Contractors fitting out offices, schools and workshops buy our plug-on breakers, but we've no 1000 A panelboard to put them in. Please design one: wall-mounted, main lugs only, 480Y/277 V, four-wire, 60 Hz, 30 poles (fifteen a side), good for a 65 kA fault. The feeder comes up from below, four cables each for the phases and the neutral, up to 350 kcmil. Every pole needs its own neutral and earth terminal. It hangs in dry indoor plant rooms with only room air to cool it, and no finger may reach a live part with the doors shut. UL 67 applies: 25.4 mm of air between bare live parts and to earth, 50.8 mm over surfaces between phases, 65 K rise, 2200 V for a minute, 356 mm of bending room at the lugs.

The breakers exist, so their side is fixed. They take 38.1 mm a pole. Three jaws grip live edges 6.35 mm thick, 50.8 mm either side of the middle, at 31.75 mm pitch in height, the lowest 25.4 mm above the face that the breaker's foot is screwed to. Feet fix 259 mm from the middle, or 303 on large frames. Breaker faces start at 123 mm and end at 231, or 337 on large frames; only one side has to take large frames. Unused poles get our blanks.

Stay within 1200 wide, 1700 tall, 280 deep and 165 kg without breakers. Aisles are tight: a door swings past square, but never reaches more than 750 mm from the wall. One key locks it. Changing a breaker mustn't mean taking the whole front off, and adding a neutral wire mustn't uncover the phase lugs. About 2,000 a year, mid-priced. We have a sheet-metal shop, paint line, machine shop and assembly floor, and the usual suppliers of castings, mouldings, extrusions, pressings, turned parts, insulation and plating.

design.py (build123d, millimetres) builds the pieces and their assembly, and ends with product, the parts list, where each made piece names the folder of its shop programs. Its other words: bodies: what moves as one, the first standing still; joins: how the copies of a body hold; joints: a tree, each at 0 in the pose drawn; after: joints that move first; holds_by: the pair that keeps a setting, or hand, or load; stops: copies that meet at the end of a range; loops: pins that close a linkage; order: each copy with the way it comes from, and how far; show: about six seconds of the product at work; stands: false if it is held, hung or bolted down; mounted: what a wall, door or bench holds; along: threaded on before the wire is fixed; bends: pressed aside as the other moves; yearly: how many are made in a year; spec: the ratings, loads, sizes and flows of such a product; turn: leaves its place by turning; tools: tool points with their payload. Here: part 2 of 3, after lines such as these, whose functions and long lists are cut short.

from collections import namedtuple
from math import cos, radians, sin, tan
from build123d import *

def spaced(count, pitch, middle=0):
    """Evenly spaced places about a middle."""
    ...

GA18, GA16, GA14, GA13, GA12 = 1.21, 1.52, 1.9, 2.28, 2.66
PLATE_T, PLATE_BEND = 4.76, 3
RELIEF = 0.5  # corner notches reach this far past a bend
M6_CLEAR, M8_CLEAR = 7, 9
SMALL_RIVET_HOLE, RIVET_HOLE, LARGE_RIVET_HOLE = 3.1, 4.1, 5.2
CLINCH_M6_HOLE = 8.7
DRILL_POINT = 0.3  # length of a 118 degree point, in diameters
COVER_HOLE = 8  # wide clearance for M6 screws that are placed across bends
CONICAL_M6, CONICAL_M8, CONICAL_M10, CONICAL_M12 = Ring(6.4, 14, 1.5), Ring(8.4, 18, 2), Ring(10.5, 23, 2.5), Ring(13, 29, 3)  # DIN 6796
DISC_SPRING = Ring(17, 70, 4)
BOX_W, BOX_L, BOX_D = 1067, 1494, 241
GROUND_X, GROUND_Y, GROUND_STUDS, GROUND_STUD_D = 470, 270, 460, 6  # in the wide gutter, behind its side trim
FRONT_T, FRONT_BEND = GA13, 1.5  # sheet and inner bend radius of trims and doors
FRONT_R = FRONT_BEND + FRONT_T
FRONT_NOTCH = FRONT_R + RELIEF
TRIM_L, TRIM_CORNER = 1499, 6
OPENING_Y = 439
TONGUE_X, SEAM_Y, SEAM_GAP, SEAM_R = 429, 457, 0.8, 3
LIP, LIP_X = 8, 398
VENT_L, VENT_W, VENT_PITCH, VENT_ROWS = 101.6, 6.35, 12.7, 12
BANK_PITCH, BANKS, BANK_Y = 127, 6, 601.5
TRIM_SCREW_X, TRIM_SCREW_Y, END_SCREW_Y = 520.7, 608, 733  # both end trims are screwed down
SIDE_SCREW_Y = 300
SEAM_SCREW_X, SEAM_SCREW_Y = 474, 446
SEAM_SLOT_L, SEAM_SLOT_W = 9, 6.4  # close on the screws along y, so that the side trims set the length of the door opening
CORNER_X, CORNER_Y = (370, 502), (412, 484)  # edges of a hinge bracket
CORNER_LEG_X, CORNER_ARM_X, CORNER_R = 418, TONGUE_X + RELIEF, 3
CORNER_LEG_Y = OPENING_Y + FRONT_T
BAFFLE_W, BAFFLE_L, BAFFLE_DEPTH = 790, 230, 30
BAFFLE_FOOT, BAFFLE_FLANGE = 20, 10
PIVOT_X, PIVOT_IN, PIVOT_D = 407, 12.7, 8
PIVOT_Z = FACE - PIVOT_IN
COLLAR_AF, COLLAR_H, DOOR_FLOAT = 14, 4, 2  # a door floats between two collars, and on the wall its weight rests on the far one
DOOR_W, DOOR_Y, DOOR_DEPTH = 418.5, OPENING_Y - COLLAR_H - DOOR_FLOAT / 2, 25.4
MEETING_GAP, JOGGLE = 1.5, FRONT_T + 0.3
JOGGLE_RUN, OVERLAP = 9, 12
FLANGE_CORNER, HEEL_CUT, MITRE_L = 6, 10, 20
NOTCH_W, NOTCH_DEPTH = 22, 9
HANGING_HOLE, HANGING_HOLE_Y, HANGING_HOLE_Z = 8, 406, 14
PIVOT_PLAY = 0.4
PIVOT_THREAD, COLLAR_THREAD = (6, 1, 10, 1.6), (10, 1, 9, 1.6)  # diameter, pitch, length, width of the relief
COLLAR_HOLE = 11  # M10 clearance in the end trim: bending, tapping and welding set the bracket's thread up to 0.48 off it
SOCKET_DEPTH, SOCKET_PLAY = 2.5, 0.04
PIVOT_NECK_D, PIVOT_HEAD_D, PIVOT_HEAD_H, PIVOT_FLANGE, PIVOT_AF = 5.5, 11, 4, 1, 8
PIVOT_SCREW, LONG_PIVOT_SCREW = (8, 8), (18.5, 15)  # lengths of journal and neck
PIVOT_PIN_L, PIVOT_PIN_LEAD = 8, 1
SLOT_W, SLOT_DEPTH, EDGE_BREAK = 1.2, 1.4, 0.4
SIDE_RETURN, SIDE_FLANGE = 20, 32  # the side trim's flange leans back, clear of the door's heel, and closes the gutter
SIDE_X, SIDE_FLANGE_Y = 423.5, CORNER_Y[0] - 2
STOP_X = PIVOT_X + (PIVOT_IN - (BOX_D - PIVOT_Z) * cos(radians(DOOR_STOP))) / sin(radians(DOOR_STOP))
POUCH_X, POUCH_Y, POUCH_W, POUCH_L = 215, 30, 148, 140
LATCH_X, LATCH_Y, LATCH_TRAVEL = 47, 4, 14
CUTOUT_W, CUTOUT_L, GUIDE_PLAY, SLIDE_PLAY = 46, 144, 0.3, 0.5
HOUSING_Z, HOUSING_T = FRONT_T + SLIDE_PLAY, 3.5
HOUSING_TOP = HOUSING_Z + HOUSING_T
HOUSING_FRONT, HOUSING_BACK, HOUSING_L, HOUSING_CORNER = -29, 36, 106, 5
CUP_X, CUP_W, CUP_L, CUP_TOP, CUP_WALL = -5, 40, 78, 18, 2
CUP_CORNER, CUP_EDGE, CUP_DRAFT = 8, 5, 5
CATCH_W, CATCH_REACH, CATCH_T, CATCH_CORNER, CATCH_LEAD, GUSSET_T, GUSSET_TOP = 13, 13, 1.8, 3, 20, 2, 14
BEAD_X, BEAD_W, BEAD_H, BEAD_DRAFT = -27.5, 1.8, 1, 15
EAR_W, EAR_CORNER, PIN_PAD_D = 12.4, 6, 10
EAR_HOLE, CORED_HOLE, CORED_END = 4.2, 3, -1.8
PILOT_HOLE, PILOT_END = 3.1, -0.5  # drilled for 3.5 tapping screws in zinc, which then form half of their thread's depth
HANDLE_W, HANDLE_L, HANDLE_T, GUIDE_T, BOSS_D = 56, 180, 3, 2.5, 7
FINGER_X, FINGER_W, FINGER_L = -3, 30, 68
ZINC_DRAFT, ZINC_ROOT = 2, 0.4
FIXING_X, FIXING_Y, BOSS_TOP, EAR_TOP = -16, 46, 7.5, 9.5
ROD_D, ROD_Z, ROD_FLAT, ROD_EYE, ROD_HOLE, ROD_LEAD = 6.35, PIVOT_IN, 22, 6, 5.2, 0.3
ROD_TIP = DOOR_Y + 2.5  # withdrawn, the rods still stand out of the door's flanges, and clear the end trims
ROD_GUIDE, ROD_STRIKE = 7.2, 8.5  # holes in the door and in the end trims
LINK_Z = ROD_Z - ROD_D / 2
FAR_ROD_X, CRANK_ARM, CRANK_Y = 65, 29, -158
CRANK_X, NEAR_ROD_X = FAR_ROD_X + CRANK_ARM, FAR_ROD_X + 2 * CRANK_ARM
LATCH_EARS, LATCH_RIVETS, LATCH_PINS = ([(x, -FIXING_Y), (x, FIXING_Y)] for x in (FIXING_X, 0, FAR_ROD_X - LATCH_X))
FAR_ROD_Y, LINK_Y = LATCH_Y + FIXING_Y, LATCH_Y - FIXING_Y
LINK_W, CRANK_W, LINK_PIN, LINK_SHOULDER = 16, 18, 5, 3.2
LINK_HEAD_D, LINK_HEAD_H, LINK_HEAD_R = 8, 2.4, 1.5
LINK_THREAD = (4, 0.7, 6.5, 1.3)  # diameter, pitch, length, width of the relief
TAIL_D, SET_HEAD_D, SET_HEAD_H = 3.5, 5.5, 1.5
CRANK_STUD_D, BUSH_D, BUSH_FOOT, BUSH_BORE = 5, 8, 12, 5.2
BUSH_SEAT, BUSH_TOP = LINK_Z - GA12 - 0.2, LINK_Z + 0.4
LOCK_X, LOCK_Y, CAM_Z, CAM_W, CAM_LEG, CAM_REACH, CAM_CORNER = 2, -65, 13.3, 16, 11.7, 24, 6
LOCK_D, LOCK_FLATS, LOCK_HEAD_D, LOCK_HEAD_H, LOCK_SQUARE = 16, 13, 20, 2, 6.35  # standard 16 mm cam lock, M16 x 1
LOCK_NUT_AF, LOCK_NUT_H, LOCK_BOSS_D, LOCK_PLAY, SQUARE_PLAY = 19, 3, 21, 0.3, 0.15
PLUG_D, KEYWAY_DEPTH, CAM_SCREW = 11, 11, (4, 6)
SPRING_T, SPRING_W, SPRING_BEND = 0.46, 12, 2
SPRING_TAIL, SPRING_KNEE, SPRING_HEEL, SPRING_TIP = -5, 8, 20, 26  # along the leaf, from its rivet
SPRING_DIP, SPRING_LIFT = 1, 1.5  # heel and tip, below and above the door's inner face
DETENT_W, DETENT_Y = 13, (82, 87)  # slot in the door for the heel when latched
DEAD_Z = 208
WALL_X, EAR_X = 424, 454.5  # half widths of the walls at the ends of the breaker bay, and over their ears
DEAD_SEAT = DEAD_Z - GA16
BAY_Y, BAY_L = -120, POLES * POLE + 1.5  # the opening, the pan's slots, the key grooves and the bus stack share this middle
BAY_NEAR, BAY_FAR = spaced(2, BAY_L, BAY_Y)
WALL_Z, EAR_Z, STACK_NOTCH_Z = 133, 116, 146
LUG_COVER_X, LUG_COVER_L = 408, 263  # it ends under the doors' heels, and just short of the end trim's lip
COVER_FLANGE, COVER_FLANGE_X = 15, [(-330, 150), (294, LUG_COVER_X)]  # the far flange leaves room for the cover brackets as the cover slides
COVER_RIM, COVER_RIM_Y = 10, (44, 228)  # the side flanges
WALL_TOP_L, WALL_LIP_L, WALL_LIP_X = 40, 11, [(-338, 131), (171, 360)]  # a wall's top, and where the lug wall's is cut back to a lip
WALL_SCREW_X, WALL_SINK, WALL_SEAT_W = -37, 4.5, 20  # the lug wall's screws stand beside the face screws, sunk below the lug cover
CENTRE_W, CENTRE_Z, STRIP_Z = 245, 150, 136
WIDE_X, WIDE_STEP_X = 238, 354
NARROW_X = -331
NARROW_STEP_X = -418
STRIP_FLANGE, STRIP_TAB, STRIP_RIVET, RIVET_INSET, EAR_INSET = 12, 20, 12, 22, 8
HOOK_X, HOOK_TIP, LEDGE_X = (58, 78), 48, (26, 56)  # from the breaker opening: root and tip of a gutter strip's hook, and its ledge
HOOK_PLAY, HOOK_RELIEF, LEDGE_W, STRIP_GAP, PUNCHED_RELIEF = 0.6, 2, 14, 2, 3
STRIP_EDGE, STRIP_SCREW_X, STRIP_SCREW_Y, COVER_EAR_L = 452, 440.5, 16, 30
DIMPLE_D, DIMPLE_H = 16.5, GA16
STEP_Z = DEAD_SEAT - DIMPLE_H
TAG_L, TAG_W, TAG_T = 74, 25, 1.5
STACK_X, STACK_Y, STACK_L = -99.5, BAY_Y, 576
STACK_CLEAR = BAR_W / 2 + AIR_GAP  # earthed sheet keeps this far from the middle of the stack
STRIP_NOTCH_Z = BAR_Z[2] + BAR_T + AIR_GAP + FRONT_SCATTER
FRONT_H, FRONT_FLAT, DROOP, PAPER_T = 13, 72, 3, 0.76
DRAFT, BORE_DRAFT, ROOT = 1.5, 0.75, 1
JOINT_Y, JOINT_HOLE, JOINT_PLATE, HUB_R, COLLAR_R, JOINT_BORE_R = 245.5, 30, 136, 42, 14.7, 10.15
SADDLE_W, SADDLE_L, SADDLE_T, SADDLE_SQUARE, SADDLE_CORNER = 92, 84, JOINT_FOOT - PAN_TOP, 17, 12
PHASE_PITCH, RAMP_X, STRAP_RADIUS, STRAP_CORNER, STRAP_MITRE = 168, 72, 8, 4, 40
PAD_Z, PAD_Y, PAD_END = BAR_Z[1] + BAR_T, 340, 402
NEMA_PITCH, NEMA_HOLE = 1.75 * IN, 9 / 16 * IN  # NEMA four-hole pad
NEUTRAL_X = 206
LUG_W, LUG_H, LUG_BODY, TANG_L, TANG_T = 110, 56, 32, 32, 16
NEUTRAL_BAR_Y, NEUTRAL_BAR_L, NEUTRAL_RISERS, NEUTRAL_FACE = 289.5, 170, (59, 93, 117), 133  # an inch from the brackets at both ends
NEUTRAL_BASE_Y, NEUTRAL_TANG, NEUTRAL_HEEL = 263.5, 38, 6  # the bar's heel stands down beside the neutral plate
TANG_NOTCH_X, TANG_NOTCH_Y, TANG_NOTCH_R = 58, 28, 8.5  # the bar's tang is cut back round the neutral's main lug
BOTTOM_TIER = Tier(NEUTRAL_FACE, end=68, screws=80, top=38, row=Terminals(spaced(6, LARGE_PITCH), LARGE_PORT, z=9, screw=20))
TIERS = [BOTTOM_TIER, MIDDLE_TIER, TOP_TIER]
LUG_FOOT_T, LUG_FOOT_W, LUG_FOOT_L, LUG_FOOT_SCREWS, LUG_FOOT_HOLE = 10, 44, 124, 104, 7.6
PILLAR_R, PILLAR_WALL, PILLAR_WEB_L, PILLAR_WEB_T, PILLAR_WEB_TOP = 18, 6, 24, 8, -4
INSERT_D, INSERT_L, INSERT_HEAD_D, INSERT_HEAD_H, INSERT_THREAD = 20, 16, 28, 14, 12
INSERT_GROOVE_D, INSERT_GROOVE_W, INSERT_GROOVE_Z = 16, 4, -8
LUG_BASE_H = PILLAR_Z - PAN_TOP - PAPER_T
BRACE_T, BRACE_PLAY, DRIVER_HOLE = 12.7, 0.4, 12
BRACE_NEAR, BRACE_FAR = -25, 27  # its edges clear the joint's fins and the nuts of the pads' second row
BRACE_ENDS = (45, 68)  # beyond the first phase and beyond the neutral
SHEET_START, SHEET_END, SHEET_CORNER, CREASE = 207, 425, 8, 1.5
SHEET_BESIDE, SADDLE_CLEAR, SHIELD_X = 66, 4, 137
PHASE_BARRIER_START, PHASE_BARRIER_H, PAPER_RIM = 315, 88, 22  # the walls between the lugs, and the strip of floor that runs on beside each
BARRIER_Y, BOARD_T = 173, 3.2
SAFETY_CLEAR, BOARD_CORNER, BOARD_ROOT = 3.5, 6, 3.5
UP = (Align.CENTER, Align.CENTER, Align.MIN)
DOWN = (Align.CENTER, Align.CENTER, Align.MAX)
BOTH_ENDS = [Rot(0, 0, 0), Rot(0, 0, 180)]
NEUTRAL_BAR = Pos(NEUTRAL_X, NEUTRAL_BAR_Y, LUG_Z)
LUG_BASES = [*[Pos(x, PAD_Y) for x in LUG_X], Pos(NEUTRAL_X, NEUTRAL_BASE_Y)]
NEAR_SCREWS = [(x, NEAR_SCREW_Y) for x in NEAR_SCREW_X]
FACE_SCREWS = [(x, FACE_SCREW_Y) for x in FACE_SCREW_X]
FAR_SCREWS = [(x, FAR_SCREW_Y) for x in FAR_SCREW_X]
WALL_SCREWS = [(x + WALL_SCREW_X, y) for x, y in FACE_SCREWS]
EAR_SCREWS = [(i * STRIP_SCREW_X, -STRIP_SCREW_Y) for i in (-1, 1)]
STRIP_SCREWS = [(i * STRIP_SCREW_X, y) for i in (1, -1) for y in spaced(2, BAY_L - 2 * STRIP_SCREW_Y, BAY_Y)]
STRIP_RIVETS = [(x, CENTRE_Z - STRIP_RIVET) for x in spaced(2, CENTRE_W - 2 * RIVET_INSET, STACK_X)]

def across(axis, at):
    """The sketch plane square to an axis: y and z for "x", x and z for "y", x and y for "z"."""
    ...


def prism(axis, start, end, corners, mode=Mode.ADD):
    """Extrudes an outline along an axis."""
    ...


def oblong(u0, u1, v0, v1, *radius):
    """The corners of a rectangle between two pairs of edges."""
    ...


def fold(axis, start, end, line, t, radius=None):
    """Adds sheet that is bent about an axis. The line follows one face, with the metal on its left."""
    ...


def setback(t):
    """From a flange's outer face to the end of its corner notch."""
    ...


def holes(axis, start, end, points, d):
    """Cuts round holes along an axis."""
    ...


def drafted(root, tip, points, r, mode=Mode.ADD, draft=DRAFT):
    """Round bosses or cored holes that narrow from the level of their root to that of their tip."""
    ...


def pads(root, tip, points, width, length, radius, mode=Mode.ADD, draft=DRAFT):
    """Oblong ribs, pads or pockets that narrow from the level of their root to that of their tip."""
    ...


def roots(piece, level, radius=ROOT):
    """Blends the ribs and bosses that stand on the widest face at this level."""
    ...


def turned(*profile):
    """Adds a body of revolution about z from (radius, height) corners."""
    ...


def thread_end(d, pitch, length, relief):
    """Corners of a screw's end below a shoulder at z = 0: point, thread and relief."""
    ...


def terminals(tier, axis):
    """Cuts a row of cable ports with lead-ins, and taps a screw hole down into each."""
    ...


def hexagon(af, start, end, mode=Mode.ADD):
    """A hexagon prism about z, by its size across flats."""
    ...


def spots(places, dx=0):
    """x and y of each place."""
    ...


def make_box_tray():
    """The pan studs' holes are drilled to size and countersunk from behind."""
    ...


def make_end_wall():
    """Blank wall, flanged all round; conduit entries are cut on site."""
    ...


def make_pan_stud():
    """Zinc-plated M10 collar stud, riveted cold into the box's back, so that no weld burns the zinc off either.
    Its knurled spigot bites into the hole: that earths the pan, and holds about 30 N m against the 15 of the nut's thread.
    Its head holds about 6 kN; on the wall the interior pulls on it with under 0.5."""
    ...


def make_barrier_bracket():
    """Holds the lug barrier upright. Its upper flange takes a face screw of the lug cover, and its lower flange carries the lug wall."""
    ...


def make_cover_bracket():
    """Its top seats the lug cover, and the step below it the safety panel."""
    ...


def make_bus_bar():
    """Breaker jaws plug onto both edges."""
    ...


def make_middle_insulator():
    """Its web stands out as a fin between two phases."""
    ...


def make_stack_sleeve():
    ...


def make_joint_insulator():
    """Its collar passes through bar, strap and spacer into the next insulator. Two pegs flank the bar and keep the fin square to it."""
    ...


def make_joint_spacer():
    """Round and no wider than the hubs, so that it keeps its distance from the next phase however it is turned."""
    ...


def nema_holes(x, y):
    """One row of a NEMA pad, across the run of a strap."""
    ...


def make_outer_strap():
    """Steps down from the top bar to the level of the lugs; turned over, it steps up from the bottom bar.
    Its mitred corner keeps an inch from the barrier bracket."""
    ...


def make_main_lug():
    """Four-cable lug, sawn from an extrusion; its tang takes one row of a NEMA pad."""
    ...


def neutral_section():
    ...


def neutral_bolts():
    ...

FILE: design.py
def make_neutral_bar():
    """Three tiers of terminals for the branch neutrals, one for each pole space. All ports open in the face toward the gutter,
    and the steps fall away behind it, so that no wire crosses a screw."""
    with BuildPart() as bar:
        prism("y", -NEUTRAL_BAR_L / 2, NEUTRAL_BAR_L / 2, neutral_section())
        prism("z", 0, BOTTOM_TIER.top, oblong(-2 * NEUTRAL_TANG, TANG_NOTCH_X, TANG_NOTCH_Y, NEUTRAL_BAR_L, TANG_NOTCH_R), Mode.SUBTRACT)
        for tier in TIERS:
            terminals(tier, "x")
        holes("z", 0, TANG_T, neutral_bolts(), NEMA_HOLE)
    return bar.part


def tier_screws(tier):
    """Where the neutral bar's terminal screws stand."""
    return [NEUTRAL_BAR * Pos(tier.screws, y, tier.top) for y in tier.row.places]


def insert_blank():
    """The head stands proud of the moulding as the nut under the copper. A groove and a knurl anchor the shank."""
    r, core, head, groove_end = INSERT_D / 2, INSERT_GROOVE_D / 2, INSERT_HEAD_D / 2, INSERT_GROOVE_Z - INSERT_GROOVE_W
    with BuildPart() as blank:
        # The knurl is drawn smooth
        turned((0, -INSERT_L), (r - EDGE_BREAK, -INSERT_L), (r, EDGE_BREAK - INSERT_L), (r, groove_end), (core, groove_end), (core, INSERT_GROOVE_Z),
               (r, INSERT_GROOVE_Z), (r, 0), (head, 0), (head, INSERT_HEAD_H - EDGE_BREAK), (head - EDGE_BREAK, INSERT_HEAD_H), (0, INSERT_HEAD_H))
    return blank.part


def make_base_insert():
    with BuildPart() as insert:
        add(insert_blank())
        Hole(INSERT_THREAD / 2)
    return insert.part


def lug_base_body():
    """Two cored pillars, a web between them and a foot; the pillars end at z = 0."""
    pillars, foot, roof = nema_holes(0, 0), LUG_FOOT_T - LUG_BASE_H, -INSERT_L - PILLAR_WALL
    with BuildPart() as base:
        pads(-LUG_BASE_H, foot, [(0, 0)], LUG_FOOT_L, LUG_FOOT_W, 8)
        drafted(foot, 0, pillars, PILLAR_R)
        roots(base, foot, 3 * ROOT)
        pads(foot, PILLAR_WEB_TOP, [(0, 0)], PILLAR_WEB_L, PILLAR_WEB_T, 2)
        drafted(-LUG_BASE_H, roof, pillars, PILLAR_R - PILLAR_WALL, Mode.SUBTRACT)
        fillet(base.edges().filter_by(GeomType.CIRCLE).filter_by_position(Axis.Z, roof - 0.01, roof + 0.01), 4 * ROOT)
        drafted(-LUG_BASE_H, foot, foot_holes(), LUG_FOOT_HOLE / 2, Mode.SUBTRACT)
    return base.part


def foot_holes():
    return [(-LUG_FOOT_SCREWS / 2, 0), (LUG_FOOT_SCREWS / 2, 0)]


def make_lug_base():
    """Moulded over two inserts at the NEMA pitch."""
    body, blank = lug_base_body(), insert_blank()
    with BuildPart() as base:
        add(body)
        with Locations(*nema_holes(0, 0)):
            add(blank, mode=Mode.SUBTRACT)
    return base.part


def on_bases(points):
    """The same points at each of the five bases, measured from the centre phase's."""
    return [(u + x, v - PAD_Y + y) for u, v in spots(LUG_BASES, -STACK_X) for x, y in points]


def make_lug_brace():
    """Ties the bases of the three phases and both bases of the neutral together by their inserts' heads, so that a fault's forces cancel in it.
    It sets their pitch too: the base screws are tightened through it."""
    left, right = -PHASE_PITCH - BRACE_ENDS[0], NEUTRAL_X - STACK_X + BRACE_ENDS[1]
    wide = NEUTRAL_BASE_Y - PAD_Y + BRACE_NEAR
    corners = [(left, BRACE_NEAR), (PHASE_PITCH / 2, BRACE_NEAR), (PHASE_PITCH, wide), (right, wide), (right, BRACE_FAR), (left, BRACE_FAR)]
    with BuildPart() as brace:
        prism("z", -BRACE_T, 0, [(x, y, BOARD_CORNER) for x, y in corners])
        holes("z", -BRACE_T, 0, on_bases(nema_holes(0, 0)), INSERT_HEAD_D + BRACE_PLAY)
        holes("z", -BRACE_T, 0, on_bases(foot_holes())[1:], DRIVER_HOLE)
    return brace.part


def make_strap_sheet():
    """Lines the pan under straps, lugs and neutral, on both sides of the saddle; the five bases trap it."""
    left, right, start, end = -PHASE_PITCH - SHEET_BESIDE, NEUTRAL_X - STACK_X + SHEET_BESIDE, SHEET_START - PAD_Y, SHEET_END - PAD_Y
    notch, saddle = SADDLE_W / 2 + SADDLE_CLEAR, JOINT_Y + SADDLE_L / 2 + SADDLE_CLEAR - PAD_Y
    corners = [(notch, saddle), (notch, start), (right, start), (right, end), (left, end), (left, start), (-notch, start), (-notch, saddle)]
    with BuildPart() as sheet:
        prism("z", 0, PAPER_T, [(x, y, SHEET_CORNER) for x, y in corners])
        holes("z", 0, PAPER_T, on_bases(foot_holes()), COVER_HOLE)
    return sheet.part


def nut_room(left, right):
    """Cuts a barrier's floor back to the brace, so that bolts, washers and nuts fit the second row of a NEMA pad."""
    prism("z", 0, PAPER_T, oblong(left, right, BRACE_FAR, SHEET_END - PAD_Y + 2 * SHEET_CORNER, SHEET_CORNER), Mode.SUBTRACT)


def make_phase_barrier():
    """Trapped between the brace and the centre strap; its two walls stand between the phases' lugs."""
    x, top = PHASE_PITCH / 2, PHASE_BARRIER_H
    with BuildPart() as barrier:
        fold("y", PHASE_BARRIER_START - PAD_Y, SHEET_END - PAD_Y, [(-x, top), (-x, 0), (x, 0), (x, top)], PAPER_T, CREASE)
        fillet(barrier.edges().filter_by(Axis.X).group_by(Axis.Z)[-1], SHEET_CORNER)
        nut_room(PAPER_RIM - x, x - PAPER_RIM)
        holes("z", 0, PAPER_T, nema_holes(0, 0), INSERT_HEAD_D + BRACE_PLAY)
    return barrier.part


def make_neutral_shield():
    """L-shaped sheet, trapped between the brace and the neutral plate; its wall parts the neutral from the nearest phase."""
    wall = SHIELD_X - NEUTRAL_X
    with BuildPart() as shield:
        fold("y", SHEET_START - PAD_Y, SHEET_END - PAD_Y, [(wall, PHASE_BARRIER_H), (wall, 0), (SHEET_BESIDE, 0)], PAPER_T, CREASE)
        nut_room(wall + PAPER_RIM, 2 * SHEET_BESIDE)
        fillet(shield.edges().filter_by(Axis.X).group_by(Axis.Z)[-1] + shield.edges().filter_by(Axis.Z).group_by(Axis.X)[-1], SHEET_CORNER)
        holes("z", 0, PAPER_T, nema_holes(0, 0) + nema_holes(0, NEUTRAL_BASE_Y - PAD_Y), INSERT_HEAD_D + BRACE_PLAY)
    return shield.part


# Dead front

def dimples(points, depth=DIMPLE_H):
    """Sunk seats for screw heads in a cover's face."""
    for z, mode in ((-GA16, Mode.ADD), (0, Mode.SUBTRACT)):
        drafted(z, z - depth, points, DIMPLE_D / 2 + depth, mode, draft=45)
    holes("z", -GA16 - depth, 0, points, COVER_HOLE)


def bay_wall(level):
    """The wall that lies toward +y from the breaker bay, with its top at this level. It has two tabs for the centre strip's rivets, a notch round the bars
    and a ledge for each gutter strip; beyond its ends, two ears take the strips' screws."""
    notch, wall, ledge = setback(GA16), WALL_Z - level, STRIP_Z - GA16 - level
    tab = CENTRE_W / 2 - EAR_INSET
    prism("z", -GA16, 0, oblong(-EAR_X, EAR_X, notch, WALL_TOP_L))
    fold("x", -WALL_X, WALL_X, [(2 * notch, 0), (0, 0), (0, wall)], GA16)
    for i, opening in ((-1, NARROW_X), (1, WIDE_X)):
        left, right = sorted(opening + i * x for x in LEDGE_X)
        prism("y", 0, GA16, oblong(left - PUNCHED_RELIEF, right + PUNCHED_RELIEF, wall, ledge - GA16 + notch), Mode.SUBTRACT)
        fold("x", left, right, [(0, ledge / 2), (0, ledge), (-LEDGE_W, ledge)], GA16)
        prism("z", -GA16, 0, oblong(i * (WALL_X + PUNCHED_RELIEF), i * EAR_X, -COVER_EAR_L, 2 * notch))
    prism("y", 0, GA16, oblong(STACK_X - tab, STACK_X + tab, CENTRE_Z - STRIP_TAB - level, wall))
    prism("y", 0, GA16, oblong(STACK_X - STACK_CLEAR, STACK_X + STACK_CLEAR, EAR_Z - level, STACK_NOTCH_Z - level), Mode.SUBTRACT)
    holes("y", 0, GA16, [(x, z - level) for x, z in STRIP_RIVETS], RIVET_HOLE)


def make_lug_wall():
    """Stays on the barrier brackets by two screws of its own, and holds the three strips while the lug cover is off."""
    with BuildPart() as wall:
        bay_wall(DEAD_SEAT)
        for left, right in WALL_LIP_X:
            prism("z", -GA16, 0, oblong(left, right, WALL_LIP_L, WALL_TOP_L), Mode.SUBTRACT)
        holes("z", -GA16, 0, EAR_SCREWS, COVER_HOLE)
        dimples([(x, y - BAY_FAR) for x, y in WALL_SCREWS], WALL_SINK)
    return wall.part


def make_lug_cover():
    """Comes off alone, with doors and trims on: with its four screws out it slides 20 toward the plain door,
    and its other edge is lifted past the latch door's heel."""
    x, y, notch, (start, end) = LUG_COVER_X, LUG_COVER_L, setback(GA16), COVER_RIM_Y
    with BuildPart() as cover:
        prism("z", -GA16, 0, oblong(notch - x, x - notch, 0, y - notch))  # the near edge lies on the lug wall's bend
        fold("y", start, end, [(x, -COVER_RIM), (x, 0), (-x, 0), (-x, -COVER_RIM)], GA16)
        for left, right in COVER_FLANGE_X:
            fold("x", left, min(right, x - notch), [(y, -COVER_FLANGE), (y, 0), (0, 0)], GA16)
        dimples([(u, v - BAY_FAR) for u, v in FACE_SCREWS])
        holes("z", -GA16, 0, [(u, v - BAY_FAR) for u, v in FAR_SCREWS], M6_CLEAR)
    return cover.part


def make_end_cover():
    with BuildPart() as cover:
        bay_wall(DEAD_Z)
        dimples(EAR_SCREWS)
        mirror(about=Plane.XZ, mode=Mode.REPLACE)
        dimples([(x, y - BAY_NEAR) for x, y in NEAR_SCREWS])
    return cover.part


def make_centre_strip():
    x, y, notch = CENTRE_W / 2, BAY_L / 2, setback(GA16)
    with BuildPart() as strip:
        fold("y", notch - y, y - notch, [(x, -STRIP_FLANGE), (x, 0), (-x, 0), (-x, -STRIP_FLANGE)], GA16)
        fold("x", notch - x, x - notch, [(y, -STRIP_TAB), (y, 0), (-y, 0), (-y, -STRIP_TAB)], GA16)  # rivet tabs
        prism("y", -y, y, oblong(-STACK_CLEAR, STACK_CLEAR, -2 * STRIP_TAB, STRIP_NOTCH_Z - CENTRE_Z, 3), Mode.SUBTRACT)
        holes("y", -y, y, [(RIVET_INSET - x, -STRIP_RIVET), (x - RIVET_INSET, -STRIP_RIVET)], RIVET_HOLE)
    return strip.part


def side_strip(floor, width):
    """Stepped strip over a gutter; x runs outward from the breaker opening. It lies on the covers' ledges and hooks under them.
    Its two screws are reached with the side trim off. It then slides outward off the ledges, is tilted up and drawn out through the door opening,
    with doors, breakers, lug cover and centre strip in place."""
    y, rise, (root, heel) = BAY_L / 2 - STRIP_GAP, STEP_Z - STRIP_Z, HOOK_X
    with BuildPart() as strip:
        fold("y", -y, y, [(width, rise), (floor, rise), (floor, 0), (0, 0), (0, -STRIP_FLANGE)], GA16)
        for i in (-1, 1):
            prism("z", -GA16, 0, oblong(HOOK_TIP - HOOK_RELIEF, heel + HOOK_RELIEF, i * (y - setback(GA16)), i * y), Mode.SUBTRACT)
        fold("x", root, heel, [(y, -STRIP_FLANGE), (y, 0), (-y, 0), (-y, -STRIP_FLANGE)], GA16)
        finger = -2 * GA16 - HOOK_PLAY
        for i in (-1, 1):
            prism("y", i * (y - GA16), i * y, [(root, finger), (root, -STRIP_FLANGE), (HOOK_TIP, -STRIP_FLANGE, CORNER_R), (HOOK_TIP, finger, CORNER_R)])
        holes("z", rise - GA16, rise, [(width + STRIP_SCREW_X - STRIP_EDGE, v - BAY_Y) for _, v in STRIP_SCREWS[:2]], CLINCH_M6_HOLE)
    return strip.part


def make_wide_strip():
    return side_strip(WIDE_STEP_X - WIDE_X, STRIP_EDGE - WIDE_X)


def make_narrow_strip():
    return side_strip(NARROW_X - NARROW_STEP_X, STRIP_EDGE + NARROW_X)


def make_circuit_tag():
    with BuildPart() as tag:
        Box(TAG_L, TAG_W, TAG_T, align=UP)
    return tag.part


# Trim and doors

def make_end_trim():
    """Vented plate; y runs outward from the door opening. Its flange takes pivots and rods, and its lip stops the doors."""
    x, end, seam = BOX_W / 2, TRIM_L / 2 - OPENING_Y, SEAM_Y - OPENING_Y
    right = [(TONGUE_X, FRONT_NOTCH), (TONGUE_X, seam, SEAM_R), (x, seam, TRIM_CORNER), (x, end, TRIM_CORNER)]
    with BuildPart() as trim:
        prism("z", -FRONT_T, 0, right + [(-u, *rest) for u, *rest in reversed(right)])
        fold("x", -TONGUE_X, TONGUE_X, [(seam, 0), (0, 0), (0, FRONT_BEND + RELIEF - DOOR_DEPTH)], FRONT_T, FRONT_BEND)
        fold("x", -LIP_X, LIP_X, [(0, -PIVOT_IN), (0, -DOOR_DEPTH), (-LIP, -DOOR_DEPTH)], FRONT_T, FRONT_BEND)
        with BuildSketch():
            with Locations((0, BANK_Y - OPENING_Y)), GridLocations(BANK_PITCH, VENT_PITCH, BANKS, VENT_ROWS):
                Rectangle(VENT_L, VENT_W)
        extrude(amount=-FRONT_T, mode=Mode.SUBTRACT)
        screws = [(-TRIM_SCREW_X, TRIM_SCREW_Y), (0, END_SCREW_Y), (TRIM_SCREW_X, TRIM_SCREW_Y)]
        holes("z", -FRONT_T, 0, [(u, v - OPENING_Y) for u, v in screws], COVER_HOLE)
        holes("y", 0, FRONT_T, [(-PIVOT_X, -PIVOT_IN), (PIVOT_X, -PIVOT_IN)], COLLAR_HOLE)
        holes("y", 0, FRONT_T, [(-FAR_ROD_X, -PIVOT_IN), (NEAR_ROD_X, -PIVOT_IN)], ROD_STRIKE)  # one for each rod, so that it fits either end
    return trim.part


def make_vent_baffle():
    """Stands behind an end trim's vents on two spot-welded feet. Air passes its long edges, but no straight line runs from a vent to a live part."""
    x, y, notch = BAFFLE_W / 2, BAFFLE_L / 2, setback(GA18)
    rim = BAFFLE_FLANGE - BAFFLE_DEPTH
    right = [(x, -BAFFLE_DEPTH), (x, -GA18), (x + BAFFLE_FOOT, -GA18)]
    with BuildPart() as baffle:
        fold("y", notch - y, y - notch, [(-u, v) for u, v in reversed(right)] + right, GA18)
        fold("x", notch - x, x - notch, [(-y, rim), (-y, -BAFFLE_DEPTH), (y, -BAFFLE_DEPTH), (y, rim)], GA18)
    return baffle.part


def bent_hinge_bracket(hand):
    """Welded under a corner of an end trim; hand is 1 on the right and -1 on the left. Its leg doubles the flange.
    Its arm takes the side trim's screw, and ends in the nose that stops the open door."""
    (inner, outer), (near, far), leg = CORNER_X, CORNER_Y, CORNER_LEG_Y
    root = leg + PLATE_BEND + PLATE_T + CORNER_R
    with BuildPart() as bracket:
        prism("z", -PLATE_T, 0, [(inner, root - CORNER_R), (CORNER_ARM_X, root - CORNER_R), (CORNER_ARM_X, DOOR_Y, CORNER_R), (STOP_X, DOOR_Y, CORNER_R),
                                  (STOP_X, near, CORNER_R), (outer, near, CORNER_R), (outer, far, CORNER_R), (inner, far, CORNER_R)])
        fold("x", inner, CORNER_LEG_X, [(root, 0), (leg, 0), (leg, FRONT_NOTCH - DOOR_DEPTH)], PLATE_T, PLATE_BEND)
        prism("z", -PLATE_T, 0, oblong(CORNER_LEG_X, CORNER_ARM_X, leg, root, CORNER_R), Mode.SUBTRACT)
        holes("z", -PLATE_T, 0, [(SEAM_SCREW_X, SEAM_SCREW_Y)], CLINCH_M6_HOLE)
        if hand < 0:
            mirror(about=Plane.YZ, mode=Mode.REPLACE)
    return bracket.part


def hinge_bracket(hand):
    """The leg is tapped M10 x 1 for a pivot pin or bush."""
    bent = bent_hinge_bracket(hand)
    with BuildPart() as bracket:
        add(bent)
        holes("y", CORNER_LEG_Y, CORNER_LEG_Y + PLATE_T + PLATE_BEND, [(hand * PIVOT_X, PIVOT_Z - BOX_D)], COLLAR_THREAD[0])
    return bracket.part


def make_right_hinge_bracket():
    return hinge_bracket(1)


def make_left_hinge_bracket():
    return hinge_bracket(-1)


def make_side_trim():
    """x runs outward from the door opening. The flange ends short of the hinge brackets."""
    width, y, lean = BOX_W / 2 - SIDE_X, SEAM_Y - SEAM_GAP, radians(SIDE_RETURN)
    notch = TONGUE_X + SEAM_GAP - SIDE_X
    apex = FRONT_R * (1 - tan(radians(45 + SIDE_RETURN / 2)))
    far = [(width, y, TRIM_CORNER), (notch, y, SEAM_R), (notch, DOOR_Y, SEAM_R - SEAM_GAP), (FRONT_R, DOOR_Y)]
    with BuildPart() as trim:
        prism("z", -FRONT_T, 0, [(u, -v, *rest) for u, v, *rest in reversed(far)] + far)
        fold("y", -SIDE_FLANGE_Y, SIDE_FLANGE_Y, [(width, 0), (apex, 0), (apex + SIDE_FLANGE * sin(lean), -SIDE_FLANGE * cos(lean))], FRONT_T, FRONT_BEND)
        holes("z", -FRONT_T, 0, [(TRIM_SCREW_X - SIDE_X, i * SIDE_SCREW_Y) for i in (-1, 1)], COVER_HOLE)
        with BuildSketch():
            with Locations(*[(SEAM_SCREW_X - SIDE_X, i * SEAM_SCREW_Y) for i in (-1, 1)]):
                SlotOverall(SEAM_SLOT_L, SEAM_SLOT_W)
        extrude(amount=-FRONT_T, mode=Mode.SUBTRACT)
    return trim.part

def door_pan(door, meeting_edge, flange_start):
    """A door's face with its hinge flange and two end flanges, whose heels run on past the pivots."""
    x, y, heel = DOOR_W - FRONT_NOTCH, DOOR_Y - FRONT_NOTCH, DOOR_W - FRONT_T
    fold("y", -y, y, [*meeting_edge, (DOOR_W, 0), (DOOR_W, DOOR_DEPTH)], FRONT_T, FRONT_BEND)
    fold("x", flange_start, x, [(-DOOR_Y, DOOR_DEPTH), (-DOOR_Y, 0), (DOOR_Y, 0), (DOOR_Y, DOOR_DEPTH)], FRONT_T, FRONT_BEND)
    fillet(door.edges().filter_by(Axis.Y).group_by(Axis.Z)[-1].group_by(Axis.X)[0], FLANGE_CORNER)
    for i in (-1, 1):
        prism("y", i * (DOOR_Y - FRONT_T), i * DOOR_Y, oblong(PIVOT_X, heel, FRONT_NOTCH, DOOR_DEPTH))
        prism("x", heel, DOOR_W, [(i * y, PIVOT_IN), (i * y, DOOR_DEPTH), (i * (y - MITRE_L), DOOR_DEPTH)], Mode.SUBTRACT)
    prism("y", -DOOR_Y, DOOR_Y, [(heel, DOOR_DEPTH - HEEL_CUT), (heel - HEEL_CUT, DOOR_DEPTH), (heel, DOOR_DEPTH)], Mode.SUBTRACT)
    holes("x", heel, DOOR_W, [(i * HANGING_HOLE_Y, HANGING_HOLE_Z) for i in (-1, 1)], HANGING_HOLE)
    holes("y", -DOOR_Y, DOOR_Y, [(PIVOT_X, PIVOT_IN)], PIVOT_D + PIVOT_PLAY)


def make_latch_door():
    with BuildPart() as door:
        door_pan(door, [(MEETING_GAP, 0)], MEETING_GAP)
        with Locations((LATCH_X, 0)):
            Box(CUTOUT_W, CUTOUT_L, FRONT_T, align=UP, mode=Mode.SUBTRACT)
        prism("z", 0, FRONT_T, oblong(*spaced(2, DETENT_W, LATCH_X), *DETENT_Y), Mode.SUBTRACT)
        holes("z", 0, FRONT_T, [(CRANK_X, CRANK_Y)], CRANK_STUD_D)
        holes("y", DOOR_Y - FRONT_T, DOOR_Y, [(FAR_ROD_X, ROD_Z)], ROD_GUIDE)
        holes("y", -DOOR_Y, FRONT_T - DOOR_Y, [(NEAR_ROD_X, ROD_Z)], ROD_GUIDE)
    return door.part


def make_plain_door():
    """Its joggled lip lies behind the latch door; the released catch passes the notch."""
    with BuildPart() as door:
        door_pan(door, [(-OVERLAP, JOGGLE), (0, JOGGLE), (JOGGLE_RUN, 0)], JOGGLE_RUN + 1)
        with Locations((-OVERLAP, -LATCH_Y, JOGGLE)):
            Box(2 * NOTCH_DEPTH, NOTCH_W, FRONT_T, align=UP, mode=Mode.SUBTRACT)
    return door.part


def driver_slot(top):
    with Locations((0, 0, top)):
        Box(2 * PIVOT_HEAD_D, SLOT_W, SLOT_DEPTH, align=DOWN, mode=Mode.SUBTRACT)


def pivot_screw(journal, neck):
    """Slotted M6 shoulder screw for a door's far end. The journal on which the door turns is seated in the socket of a bush, so no thread is bent."""
    r, head, under = (PIVOT_D - SOCKET_PLAY) / 2, PIVOT_HEAD_D / 2, journal + neck
    flange, top = under + PIVOT_FLANGE, under + PIVOT_HEAD_H
    with BuildPart() as screw:
        turned(*thread_end(*PIVOT_THREAD), (r, 0), (r, journal - EDGE_BREAK), (r - EDGE_BREAK, journal),
               (PIVOT_NECK_D / 2, journal), (PIVOT_NECK_D / 2, under), (head, under), (head, flange), (0, flange))
        hexagon(PIVOT_AF, flange, top)
        driver_slot(top)
    return screw.part


def pivot_collar():
    """An M10 x 1 end, and the hexagon collar that clamps the end trim to a hinge bracket."""
    turned(*thread_end(*COLLAR_THREAD), (0, 0))
    hexagon(COLLAR_AF, 0, COLLAR_H)


def make_pivot_pin():
    """Stays in the near trim; the door is slid onto it."""
    r, tip = PIVOT_D / 2, COLLAR_H + PIVOT_PIN_L
    with BuildPart() as pin:
        pivot_collar()
        turned((0, COLLAR_H), (r, COLLAR_H), (r, tip - PIVOT_PIN_LEAD), (r - PIVOT_PIN_LEAD, tip), (0, tip))
    return pin.part


def make_pivot_bush():
    """Stays in the far trim, carries the door's weight, and is tapped for a pivot screw."""
    with BuildPart() as bush:
        pivot_collar()
        with Locations((0, 0, COLLAR_H)):
            CounterBoreHole(PIVOT_THREAD[0] / 2, PIVOT_D / 2, SOCKET_DEPTH)
        chamfer(bush.edges().filter_by(GeomType.CIRCLE).sort_by(Axis.Z)[-1], EDGE_BREAK)
    return bush.part


def make_pivot_screw():
    return pivot_screw(*PIVOT_SCREW)


def make_long_pivot_screw():
    return pivot_screw(*LONG_PIVOT_SCREW)


# Latch; z runs inward from the door's face

def lock_section(play):
    """The double D of a cam lock's barrel."""
    with BuildSketch(mode=Mode.PRIVATE) as section:
        Circle((LOCK_D + play) / 2)
        Rectangle(LOCK_FLATS + play, 2 * LOCK_D, mode=Mode.INTERSECT)
    return section.sketch


def handle_casting():
    """Flush slide on the door's face, with a boss for the lock. Its ribs run in the cut-out, whose ends stop them."""
    x, far, near = CUTOUT_W / 2 - GUIDE_PLAY, CUTOUT_L / 2 - LATCH_TRAVEL - LATCH_Y, -CUTOUT_L / 2 - LATCH_Y
    middle, length = [(0, (far + near) / 2)], far - near - ZINC_ROOT
    with BuildPart() as handle:
        pads(0, -HANDLE_T, [(0, -LATCH_Y)], HANDLE_W, HANDLE_L, 6, draft=ZINC_DRAFT)
        pads(0, HOUSING_Z, middle, 2 * x, length, 1.5, draft=ZINC_DRAFT)
        pads(HOUSING_Z, 0, middle, 2 * (x - GUIDE_T), length - 2 * GUIDE_T, 1, Mode.SUBTRACT, draft=2 * ZINC_DRAFT)
        # The rib is left open where the lock's cam swings
        pads(HOUSING_Z, 0, [(LOCK_X - CAM_REACH, LOCK_Y - CAM_REACH)], 2 * (CAM_REACH + CAM_LEG), 2 * (CAM_REACH + CAM_LEG), 1, Mode.SUBTRACT, draft=2 * ZINC_DRAFT)
        pads(0, HOUSING_Z, [((FIXING_X - x) / 2, y) for _, y in LATCH_EARS], 5, 3, 1, draft=ZINC_DRAFT)
        drafted(0, BOSS_TOP - 0.2, LATCH_EARS, BOSS_D / 2 + 0.1, draft=ZINC_DRAFT)
        drafted(0, HOUSING_Z, [(LOCK_X, LOCK_Y)], LOCK_BOSS_D / 2, draft=ZINC_DRAFT)
        roots(handle, 0, ZINC_ROOT)
        drafted(BOSS_TOP, CORED_END, LATCH_EARS, CORED_HOLE / 2, Mode.SUBTRACT, draft=ZINC_DRAFT)
        pads(-HANDLE_T, 0, [(FINGER_X, 0)], FINGER_W, FINGER_L, 6, Mode.SUBTRACT, draft=2 * ZINC_DRAFT)
        fillet(handle.faces().sort_by(Axis.Z)[0].edges(), 1.5)
        extrude(Pos(LOCK_X, LOCK_Y, -HANDLE_T) * lock_section(2 * LOCK_PLAY), HANDLE_T + HOUSING_Z, taper=ZINC_DRAFT, mode=Mode.SUBTRACT)
    return handle.part


def make_latch_handle():
    casting = handle_casting()
    with BuildPart() as handle:
        add(casting)
        holes("z", PILOT_END, BOSS_TOP, LATCH_EARS, PILOT_HOLE)
        with Locations(*[(x, y, PILOT_END) for x, y in LATCH_EARS]):
            Cone(0, PILOT_HOLE / 2, DRILL_POINT * PILOT_HOLE, align=DOWN, mode=Mode.SUBTRACT)
    return handle.part


def make_lock_cam():
    """Cranked from the lock's tail down into the plane of the door's sheet. Turned, its foot stands against the cut-out's end."""
    y, top = CAM_W / 2, CAM_Z + FRONT_T
    with BuildPart() as cam:
        fold("y", -y, y, [(-CAM_REACH, LOCK_PLAY), (-CAM_LEG, LOCK_PLAY), (-CAM_LEG, CAM_Z), (y, CAM_Z)], FRONT_T, FRONT_BEND)
        ends = cam.edges().filter_by(Axis.Z).group_by(Axis.X)
        fillet(ends[0] + ends[-1], CAM_CORNER)
        prism("z", CAM_Z, top, oblong(*spaced(2, LOCK_SQUARE + SQUARE_PLAY) * 2), Mode.SUBTRACT)
    return cam.part


def centre_catch():
    """A tongue between two gussets. Its bevelled flanks ride up behind the plain door's lip."""
    nose, wall = HOUSING_FRONT - CATCH_REACH, CUP_X - CUP_W / 2
    back, top = wall + 2 * CUP_WALL + 1, HOUSING_TOP + CATCH_T
    middle = [((nose + back) / 2, 0)]
    with BuildPart() as trough:
        pads(GUSSET_TOP, top, middle, 2 * (back - nose), CATCH_W - 2 * GUSSET_T, 2, draft=2 * ZINC_DRAFT)
        fillet(trough.edges().group_by(Axis.Z)[0], 2 * ZINC_ROOT)
    with BuildPart() as catch:
        pads(HOUSING_TOP, GUSSET_TOP, middle, back - nose, CATCH_W, CATCH_CORNER, draft=ZINC_DRAFT)
        prism("y", -CATCH_W, CATCH_W, [(nose, top - 0.5), (back, GUSSET_TOP), (nose, GUSSET_TOP)], Mode.SUBTRACT)
        add(trough.part, mode=Mode.SUBTRACT)
        pads(HOUSING_TOP, JOGGLE + FRONT_T + SLIDE_PLAY, middle, back - nose, CATCH_W, CATCH_CORNER, draft=90 - CATCH_LEAD)
    return catch.part


def finger_cup(inset):
    """The outside of the cup and its two ears, or the body that lies so far inside it."""
    with BuildPart() as ears:
        pads(HOUSING_Z, EAR_TOP - inset, [(FIXING_X, 0)], EAR_W - 2 * inset, 2 * (FIXING_Y - inset) + EAR_W, EAR_CORNER - inset, draft=CUP_DRAFT)
        fillet(ears.edges().group_by(Axis.Z)[-1], ZINC_ROOT + (CUP_WALL - inset) / 2)
    with BuildPart() as cup:
        pads(HOUSING_Z, CUP_TOP - inset, [(CUP_X, 0)], CUP_W - 2 * inset, CUP_L - 2 * inset, CUP_CORNER - inset, draft=CUP_DRAFT)
        fillet(cup.edges().group_by(Axis.Z)[-1], CUP_EDGE - inset)
        add(ears.part)
        fillet(cup.edges(Select.NEW).filter_by(lambda edge: edge.center().Z > HOUSING_Z + 0.1), 2 * ZINC_ROOT)
    return cup.part


def housing_casting():
    """Finger cup behind the door, with the centre catch and the pads for rod and link. The handle's bosses stand in its hollow ears."""
    catch, cup, room = centre_catch(), finger_cup(0), finger_cup(CUP_WALL)
    with BuildPart() as housing:
        pads(HOUSING_TOP, HOUSING_Z, [((HOUSING_FRONT + HOUSING_BACK) / 2, 0)], HOUSING_BACK - HOUSING_FRONT, HOUSING_L, HOUSING_CORNER, draft=ZINC_DRAFT)
        add(cup)
        drafted(HOUSING_TOP, LINK_Z, LATCH_PINS, PIN_PAD_D / 2, draft=ZINC_DRAFT)
        pads(HOUSING_TOP, HOUSING_TOP + BEAD_H, [(BEAD_X, 0)], BEAD_W, 2 * FIXING_Y, BEAD_W / 2 - 0.1, draft=BEAD_DRAFT)
        roots(housing, HOUSING_TOP, ZINC_ROOT)
        add(catch)
        fillet(housing.edges(Select.NEW).filter_by(lambda edge: edge.center().X > BEAD_X + BEAD_W / 4), ZINC_ROOT)
        drafted(HOUSING_Z, LINK_Z, LATCH_PINS, CORED_HOLE / 2, Mode.SUBTRACT, draft=2.5)
        add(room, mode=Mode.SUBTRACT)
        drafted(BOSS_TOP, EAR_TOP, LATCH_EARS, EAR_HOLE / 2, Mode.SUBTRACT, draft=2 * ZINC_DRAFT)
    return housing.part


def make_latch_housing():
    casting = housing_casting()
    with BuildPart() as housing:
        add(casting)
        holes("z", HOUSING_Z, LINK_Z, LATCH_PINS, LINK_THREAD[0])  # tapped M4
        holes("z", HOUSING_Z, HOUSING_TOP, LATCH_RIVETS, SMALL_RIVET_HOLE)
    return housing.part


def make_latch_spring():
    """Leaf riveted to the housing; its heel drops over the cut-out's end when released, and into the door's slot when latched."""
    door = FRONT_T - HOUSING_TOP
    line = [(SPRING_TAIL, 0), (SPRING_KNEE, 0), (SPRING_HEEL, door - SPRING_DIP), (SPRING_TIP, door + SPRING_LIFT)]
    with BuildPart() as spring:
        fold("x", -SPRING_W / 2, SPRING_W / 2, line, SPRING_T, SPRING_BEND)
        Hole(SMALL_RIVET_HOLE / 2)
    return spring.part


def latch_rod(length):
    """Round rod along y, from an eye that is pressed flat to one side, to a chamfered tip."""
    r = ROD_D / 2
    flat, round_from = ROD_FLAT - ROD_EYE, ROD_FLAT - ROD_EYE + 1.2 * ROD_D
    with BuildPart() as rod:
        with BuildSketch(across("y", flat)) as eye:
            Rectangle(1.96 * ROD_D, 0.4 * ROD_D, align=(Align.CENTER, Align.MIN))
        with BuildSketch(across("y", round_from)) as shank:
            with Locations((0, r)):
                Circle(r)
        loft()
        extrude(eye.sketch, ROD_FLAT)
        extrude(shank.sketch, round_from - length)
        chamfer(rod.edges().sort_by(Axis.Y)[-1], ROD_LEAD)
        holes("z", 0, ROD_D, [(0, 0)], ROD_HOLE)
    return rod.part


def make_long_rod():
    return latch_rod(ROD_TIP - FAR_ROD_Y)


def make_short_rod():
    return latch_rod(ROD_TIP + CRANK_Y)


def make_latch_link():
    length, r = LINK_Y - CRANK_Y, LINK_W / 2
    with BuildPart() as link:
        prism("z", 0, GA12, [(-r, -length - r, 2), (r, -length - r, 2), (r, ROD_EYE, ROD_EYE), (-r, ROD_EYE, ROD_EYE)])
        holes("z", 0, GA12, [(0, 0), (0, -length)], LINK_PIN + PIVOT_PLAY)
    return link.part


def make_latch_crank():
    """Reverses the link's travel for the short rod."""
    r = CRANK_W / 2
    with BuildPart() as crank:
        prism("z", -GA12, 0, oblong(-CRANK_ARM - r, CRANK_ARM + r, -r, r, 2))
        Hole((BUSH_D + PIVOT_PLAY) / 2)
        holes("z", -GA12, 0, [(-CRANK_ARM, 0), (CRANK_ARM, 0)], TAIL_D + 0.1)
    return crank.part


def make_crank_bush():
    bore, r, foot, seat, top = BUSH_BORE / 2, BUSH_D / 2, BUSH_FOOT / 2, BUSH_SEAT - FRONT_T, BUSH_TOP - FRONT_T
    with BuildPart() as bush:
        turned((bore, 0), (foot - EDGE_BREAK, 0), (foot, EDGE_BREAK), (foot, seat), (r, seat), (r, top - EDGE_BREAK), (r - EDGE_BREAK, top), (bore, top))
    return bush.part


def link_head():
    """Corners of the shoulder on which an eye turns freely, and of the head over it."""
    r, head, top = LINK_PIN / 2, LINK_HEAD_D / 2, LINK_SHOULDER + LINK_HEAD_H
    return [(r, 0), (r, LINK_SHOULDER), (head, LINK_SHOULDER), (head, top, LINK_HEAD_R), (0, top)]


def make_link_screw():
    """Slotted M4 shoulder screw: the long rod and the link hang on the housing by one each."""
    with BuildPart() as screw:
        turned(*thread_end(*LINK_THREAD), *link_head())
        driver_slot(LINK_SHOULDER + LINK_HEAD_H)
    return screw.part


def make_crank_rivet():
    """Shoulder rivet, with its tail upset behind the crank."""
    end = -GA12 - SET_HEAD_H
    with BuildPart() as rivet:
        turned((0, end), (SET_HEAD_D / 2, end, 1), (SET_HEAD_D / 2, -GA12), (TAIL_D / 2, -GA12), (TAIL_D / 2, 0), *link_head())
    return rivet.part


# Bought parts

def make_lock_case():
    """Head and threaded barrel of the cam lock."""
    face, tail = -HANDLE_T - LOCK_HEAD_H, CAM_Z - LOCK_PLAY
    with BuildPart() as case:
        turned((0, face), (LOCK_HEAD_D / 2, face, 1.5), (LOCK_HEAD_D / 2, -HANDLE_T), (0, -HANDLE_T))
        extrude(Pos(0, 0, -HANDLE_T) * lock_section(0), tail + HANDLE_T)
        holes("z", face, tail, [(0, 0)], PLUG_D + 0.1)
        holes("z", face, face + 1, [(0, 0)], PLUG_D + 1.1)
    return case.part


def make_lock_plug():
    """Its tail is a square, tapped for the cam's screw."""
    r, face, top = PLUG_D / 2, -HANDLE_T - LOCK_HEAD_H, CAM_Z + FRONT_T - LOCK_PLAY
    with BuildPart() as plug:
        turned((0, face), (r + 0.5, face), (r + 0.5, face + 1), (r, face + 1), (r, CAM_Z), (0, CAM_Z))
        prism("z", CAM_Z, top, oblong(*spaced(2, LOCK_SQUARE) * 2))
        holes("z", top - CAM_SCREW[1] - 1.5, top, [(0, 0)], CAM_SCREW[0])
        with Locations((0, 0, face)):
            Box(1.8, 7, KEYWAY_DEPTH, align=UP, mode=Mode.SUBTRACT)
    return plug.part


def make_directory_pouch():
    with BuildPart() as pouch:
        Box(POUCH_W, POUCH_L, 1.2, align=UP)
        with Locations((-4, 0, 0.3)):
            Box(POUCH_W, POUCH_L - 8, 0.6, align=UP, mode=Mode.SUBTRACT)
    return pouch.part


def make_barrier_clip():
    grip = BOARD_T + GA14
    with BuildPart() as clip:
        turned((0, 2), (5, 1.7), (10, 0.6), (10, 0), (3.1, 0), (3.1, -grip), (3.6, -grip), (2, -grip - 5), (0, -grip - 5))
    return clip.part


def make_ring(bore, outside, height):
    """Washer, seat or sleeve."""
    with BuildPart() as ring:
        Cylinder(outside / 2, height, align=UP)
        Hole(bore / 2)
    return ring.part


def shank(d, length):
    turned((0, 0), (0, -length), (d / 2 - 0.6, -length), (d / 2, 0.6 - length), (d / 2, 0))


def dome(d, height, rim):
    """A round head on z = 0."""
    with BuildSketch(Plane.XZ, mode=Mode.PRIVATE) as section:
        with BuildLine():
            Polyline((0, height), (0, 0), (d / 2, 0), (d / 2, rim))
            TangentArc((0, height), (d / 2, rim), tangent=(1, 0))
        make_face()
    revolve(section.sketch, Axis.Z)


def make_cross_screw(d, length, head, height, rim):
    with BuildPart() as screw:
        dome(head, height, rim)
        shank(d, length)
        for axis in "xy":
            prism(axis, -d / 10, d / 10, [(-d / 5, height / 4), (d / 5, height / 4), (0.6 * d, height + 0.1), (-0.6 * d, height + 0.1)], Mode.SUBTRACT)
    return screw.part


def make_truss_screw():
    """Its head takes a cross or a flat driver."""
    plain = make_cross_screw(6, 12, 14.5, 3.8, 0.8)
    with BuildPart() as screw:
        add(plain)
        with Locations((0, 0, 1.8)):
            Box(14.5, 1.6, 2, align=UP, mode=Mode.SUBTRACT)
    return screw.part


def make_button_screw(d, length):
    with BuildPart() as screw:
        dome(1.9 * d, 0.55 * d, 0.3)
        shank(d, length)
        hexagon(0.625 * d, 0.2 * d, d, Mode.SUBTRACT)
    return screw.part


def make_cap_screw(d, length, head, af):
    with BuildPart() as screw:
        Cylinder(head / 2, d, align=UP)
        chamfer(screw.edges().sort_by(Axis.Z)[-1], d / 10)
        shank(d, length)
        hexagon(af, 0.45 * d, d, Mode.SUBTRACT)
    return screw.part


def make_carriage_bolt(d, length, head, height, neck):
    with BuildPart() as bolt:
        dome(head, height, 0.8)
        shank(d, length)
        Box(d, d, neck, align=DOWN)
    return bolt.part


def make_hex_bolt(d, length, af, height):
    with BuildPart() as bolt:
        hexagon(af, 0, height)
        shank(d, length)
    return bolt.part


def make_set_screw(d, length):
    with BuildPart() as screw:
        shank(d, length)
        hexagon(d / 2, -0.39 * length, 0, Mode.SUBTRACT)
    return screw.part


def make_nut(d, af, height, collar=0):
    with BuildPart() as nut:
        hexagon(af, 0, height)
        Cylinder(0.45 * af, height + collar, align=UP)
        Hole(d / 2)
    return nut.part


def make_clinch_nut(d, hole, outside, height):
    with BuildPart() as nut:
        Cylinder(outside / 2, height, align=UP)
        Cylinder(hole / 2, 0.9, align=DOWN)
        Hole(d / 2)
    return nut.part


def make_clinch_stud(d, length):
    with BuildPart() as stud:
        Cylinder(d / 2, length, align=UP)
        chamfer(stud.edges().sort_by(Axis.Z)[-1], 0.6)
    return stud.part


def make_rivet(d, grip):
    with BuildPart() as rivet:
        dome(1.75 * d, 0.6 * d, 0.1)
        Cylinder(d / 2, grip / 2, align=DOWN)
        mirror(about=Plane.XY.offset(-grip / 2))
    return rivet.part


if __name__ == "__main__":
    end_wall, pan_stud, end_trim, side_trim = make_end_wall(), make_pan_stud(), make_end_trim(), make_side_trim()
    vent_baffle, left_bracket, right_bracket = make_vent_baffle(), make_left_hinge_bracket(), make_right_hinge_bracket()
    bus_bar, middle_insulator, stack_sleeve = make_bus_bar(), make_middle_insulator(), make_stack_sleeve()
    joint_insulator, joint_spacer, outer_strap = make_joint_insulator(), make_joint_spacer(), make_outer_strap()
    lug_base, base_insert, main_lug = make_lug_base(), make_base_insert(), make_main_lug()
    barrier_bracket, cover_bracket, barrier_clip = make_barrier_bracket(), make_cover_bracket(), make_barrier_clip()
    circuit_tag, link_screw, crank_rivet = make_circuit_tag(), make_link_screw(), make_crank_rivet()
    pivot_pin, pivot_bush = make_pivot_pin(), make_pivot_bush()
    truss_screw = make_truss_screw()
    screw_m6, saddle_screw = (make_cross_screw(6, length, 12, 4.6, 2) for length in (10, 12))
    base_screw, latch_screw = make_cap_screw(6, 20, 10, 5), make_cross_screw(3.5, 9.5, 6.6, 2.9, 1.6)
    clinch_m6 = make_clinch_nut(6, CLINCH_M6_HOLE, 11, 4)
    ground_stud, strip_rivet, disc_spring = make_clinch_stud(GROUND_STUD_D, 45), make_rivet(4, 2 * GA16), make_ring(*DISC_SPRING)
    set_m6, set_m12, set_m16, set_m20 = make_set_screw(6, 12), make_set_screw(12, 25), make_set_screw(16, 30), make_set_screw(20, 30)
    nut_m6, nut_m8, nut_m10 = make_nut(6, 10, 5.2), make_nut(8, 13, 6.8), make_nut(10, 16, 8.4)
    conical_m6, conical_m8, conical_m10, conical_m12 = (make_ring(*ring) for ring in (CONICAL_M6, CONICAL_M8, CONICAL_M10, CONICAL_M12))
    stack_bolt, pad_bolt = make_carriage_bolt(8, 130, 20, 4.5, 5), make_hex_bolt(12, 45, 18, 7.5)

    assembly = Compound(children=[
        Pos(0, 0, 0) * make_box_tray(),  # Box tray-1
        *[end * Pos(0, BOX_L / 2) * end_wall for end in BOTH_ENDS],  # End wall
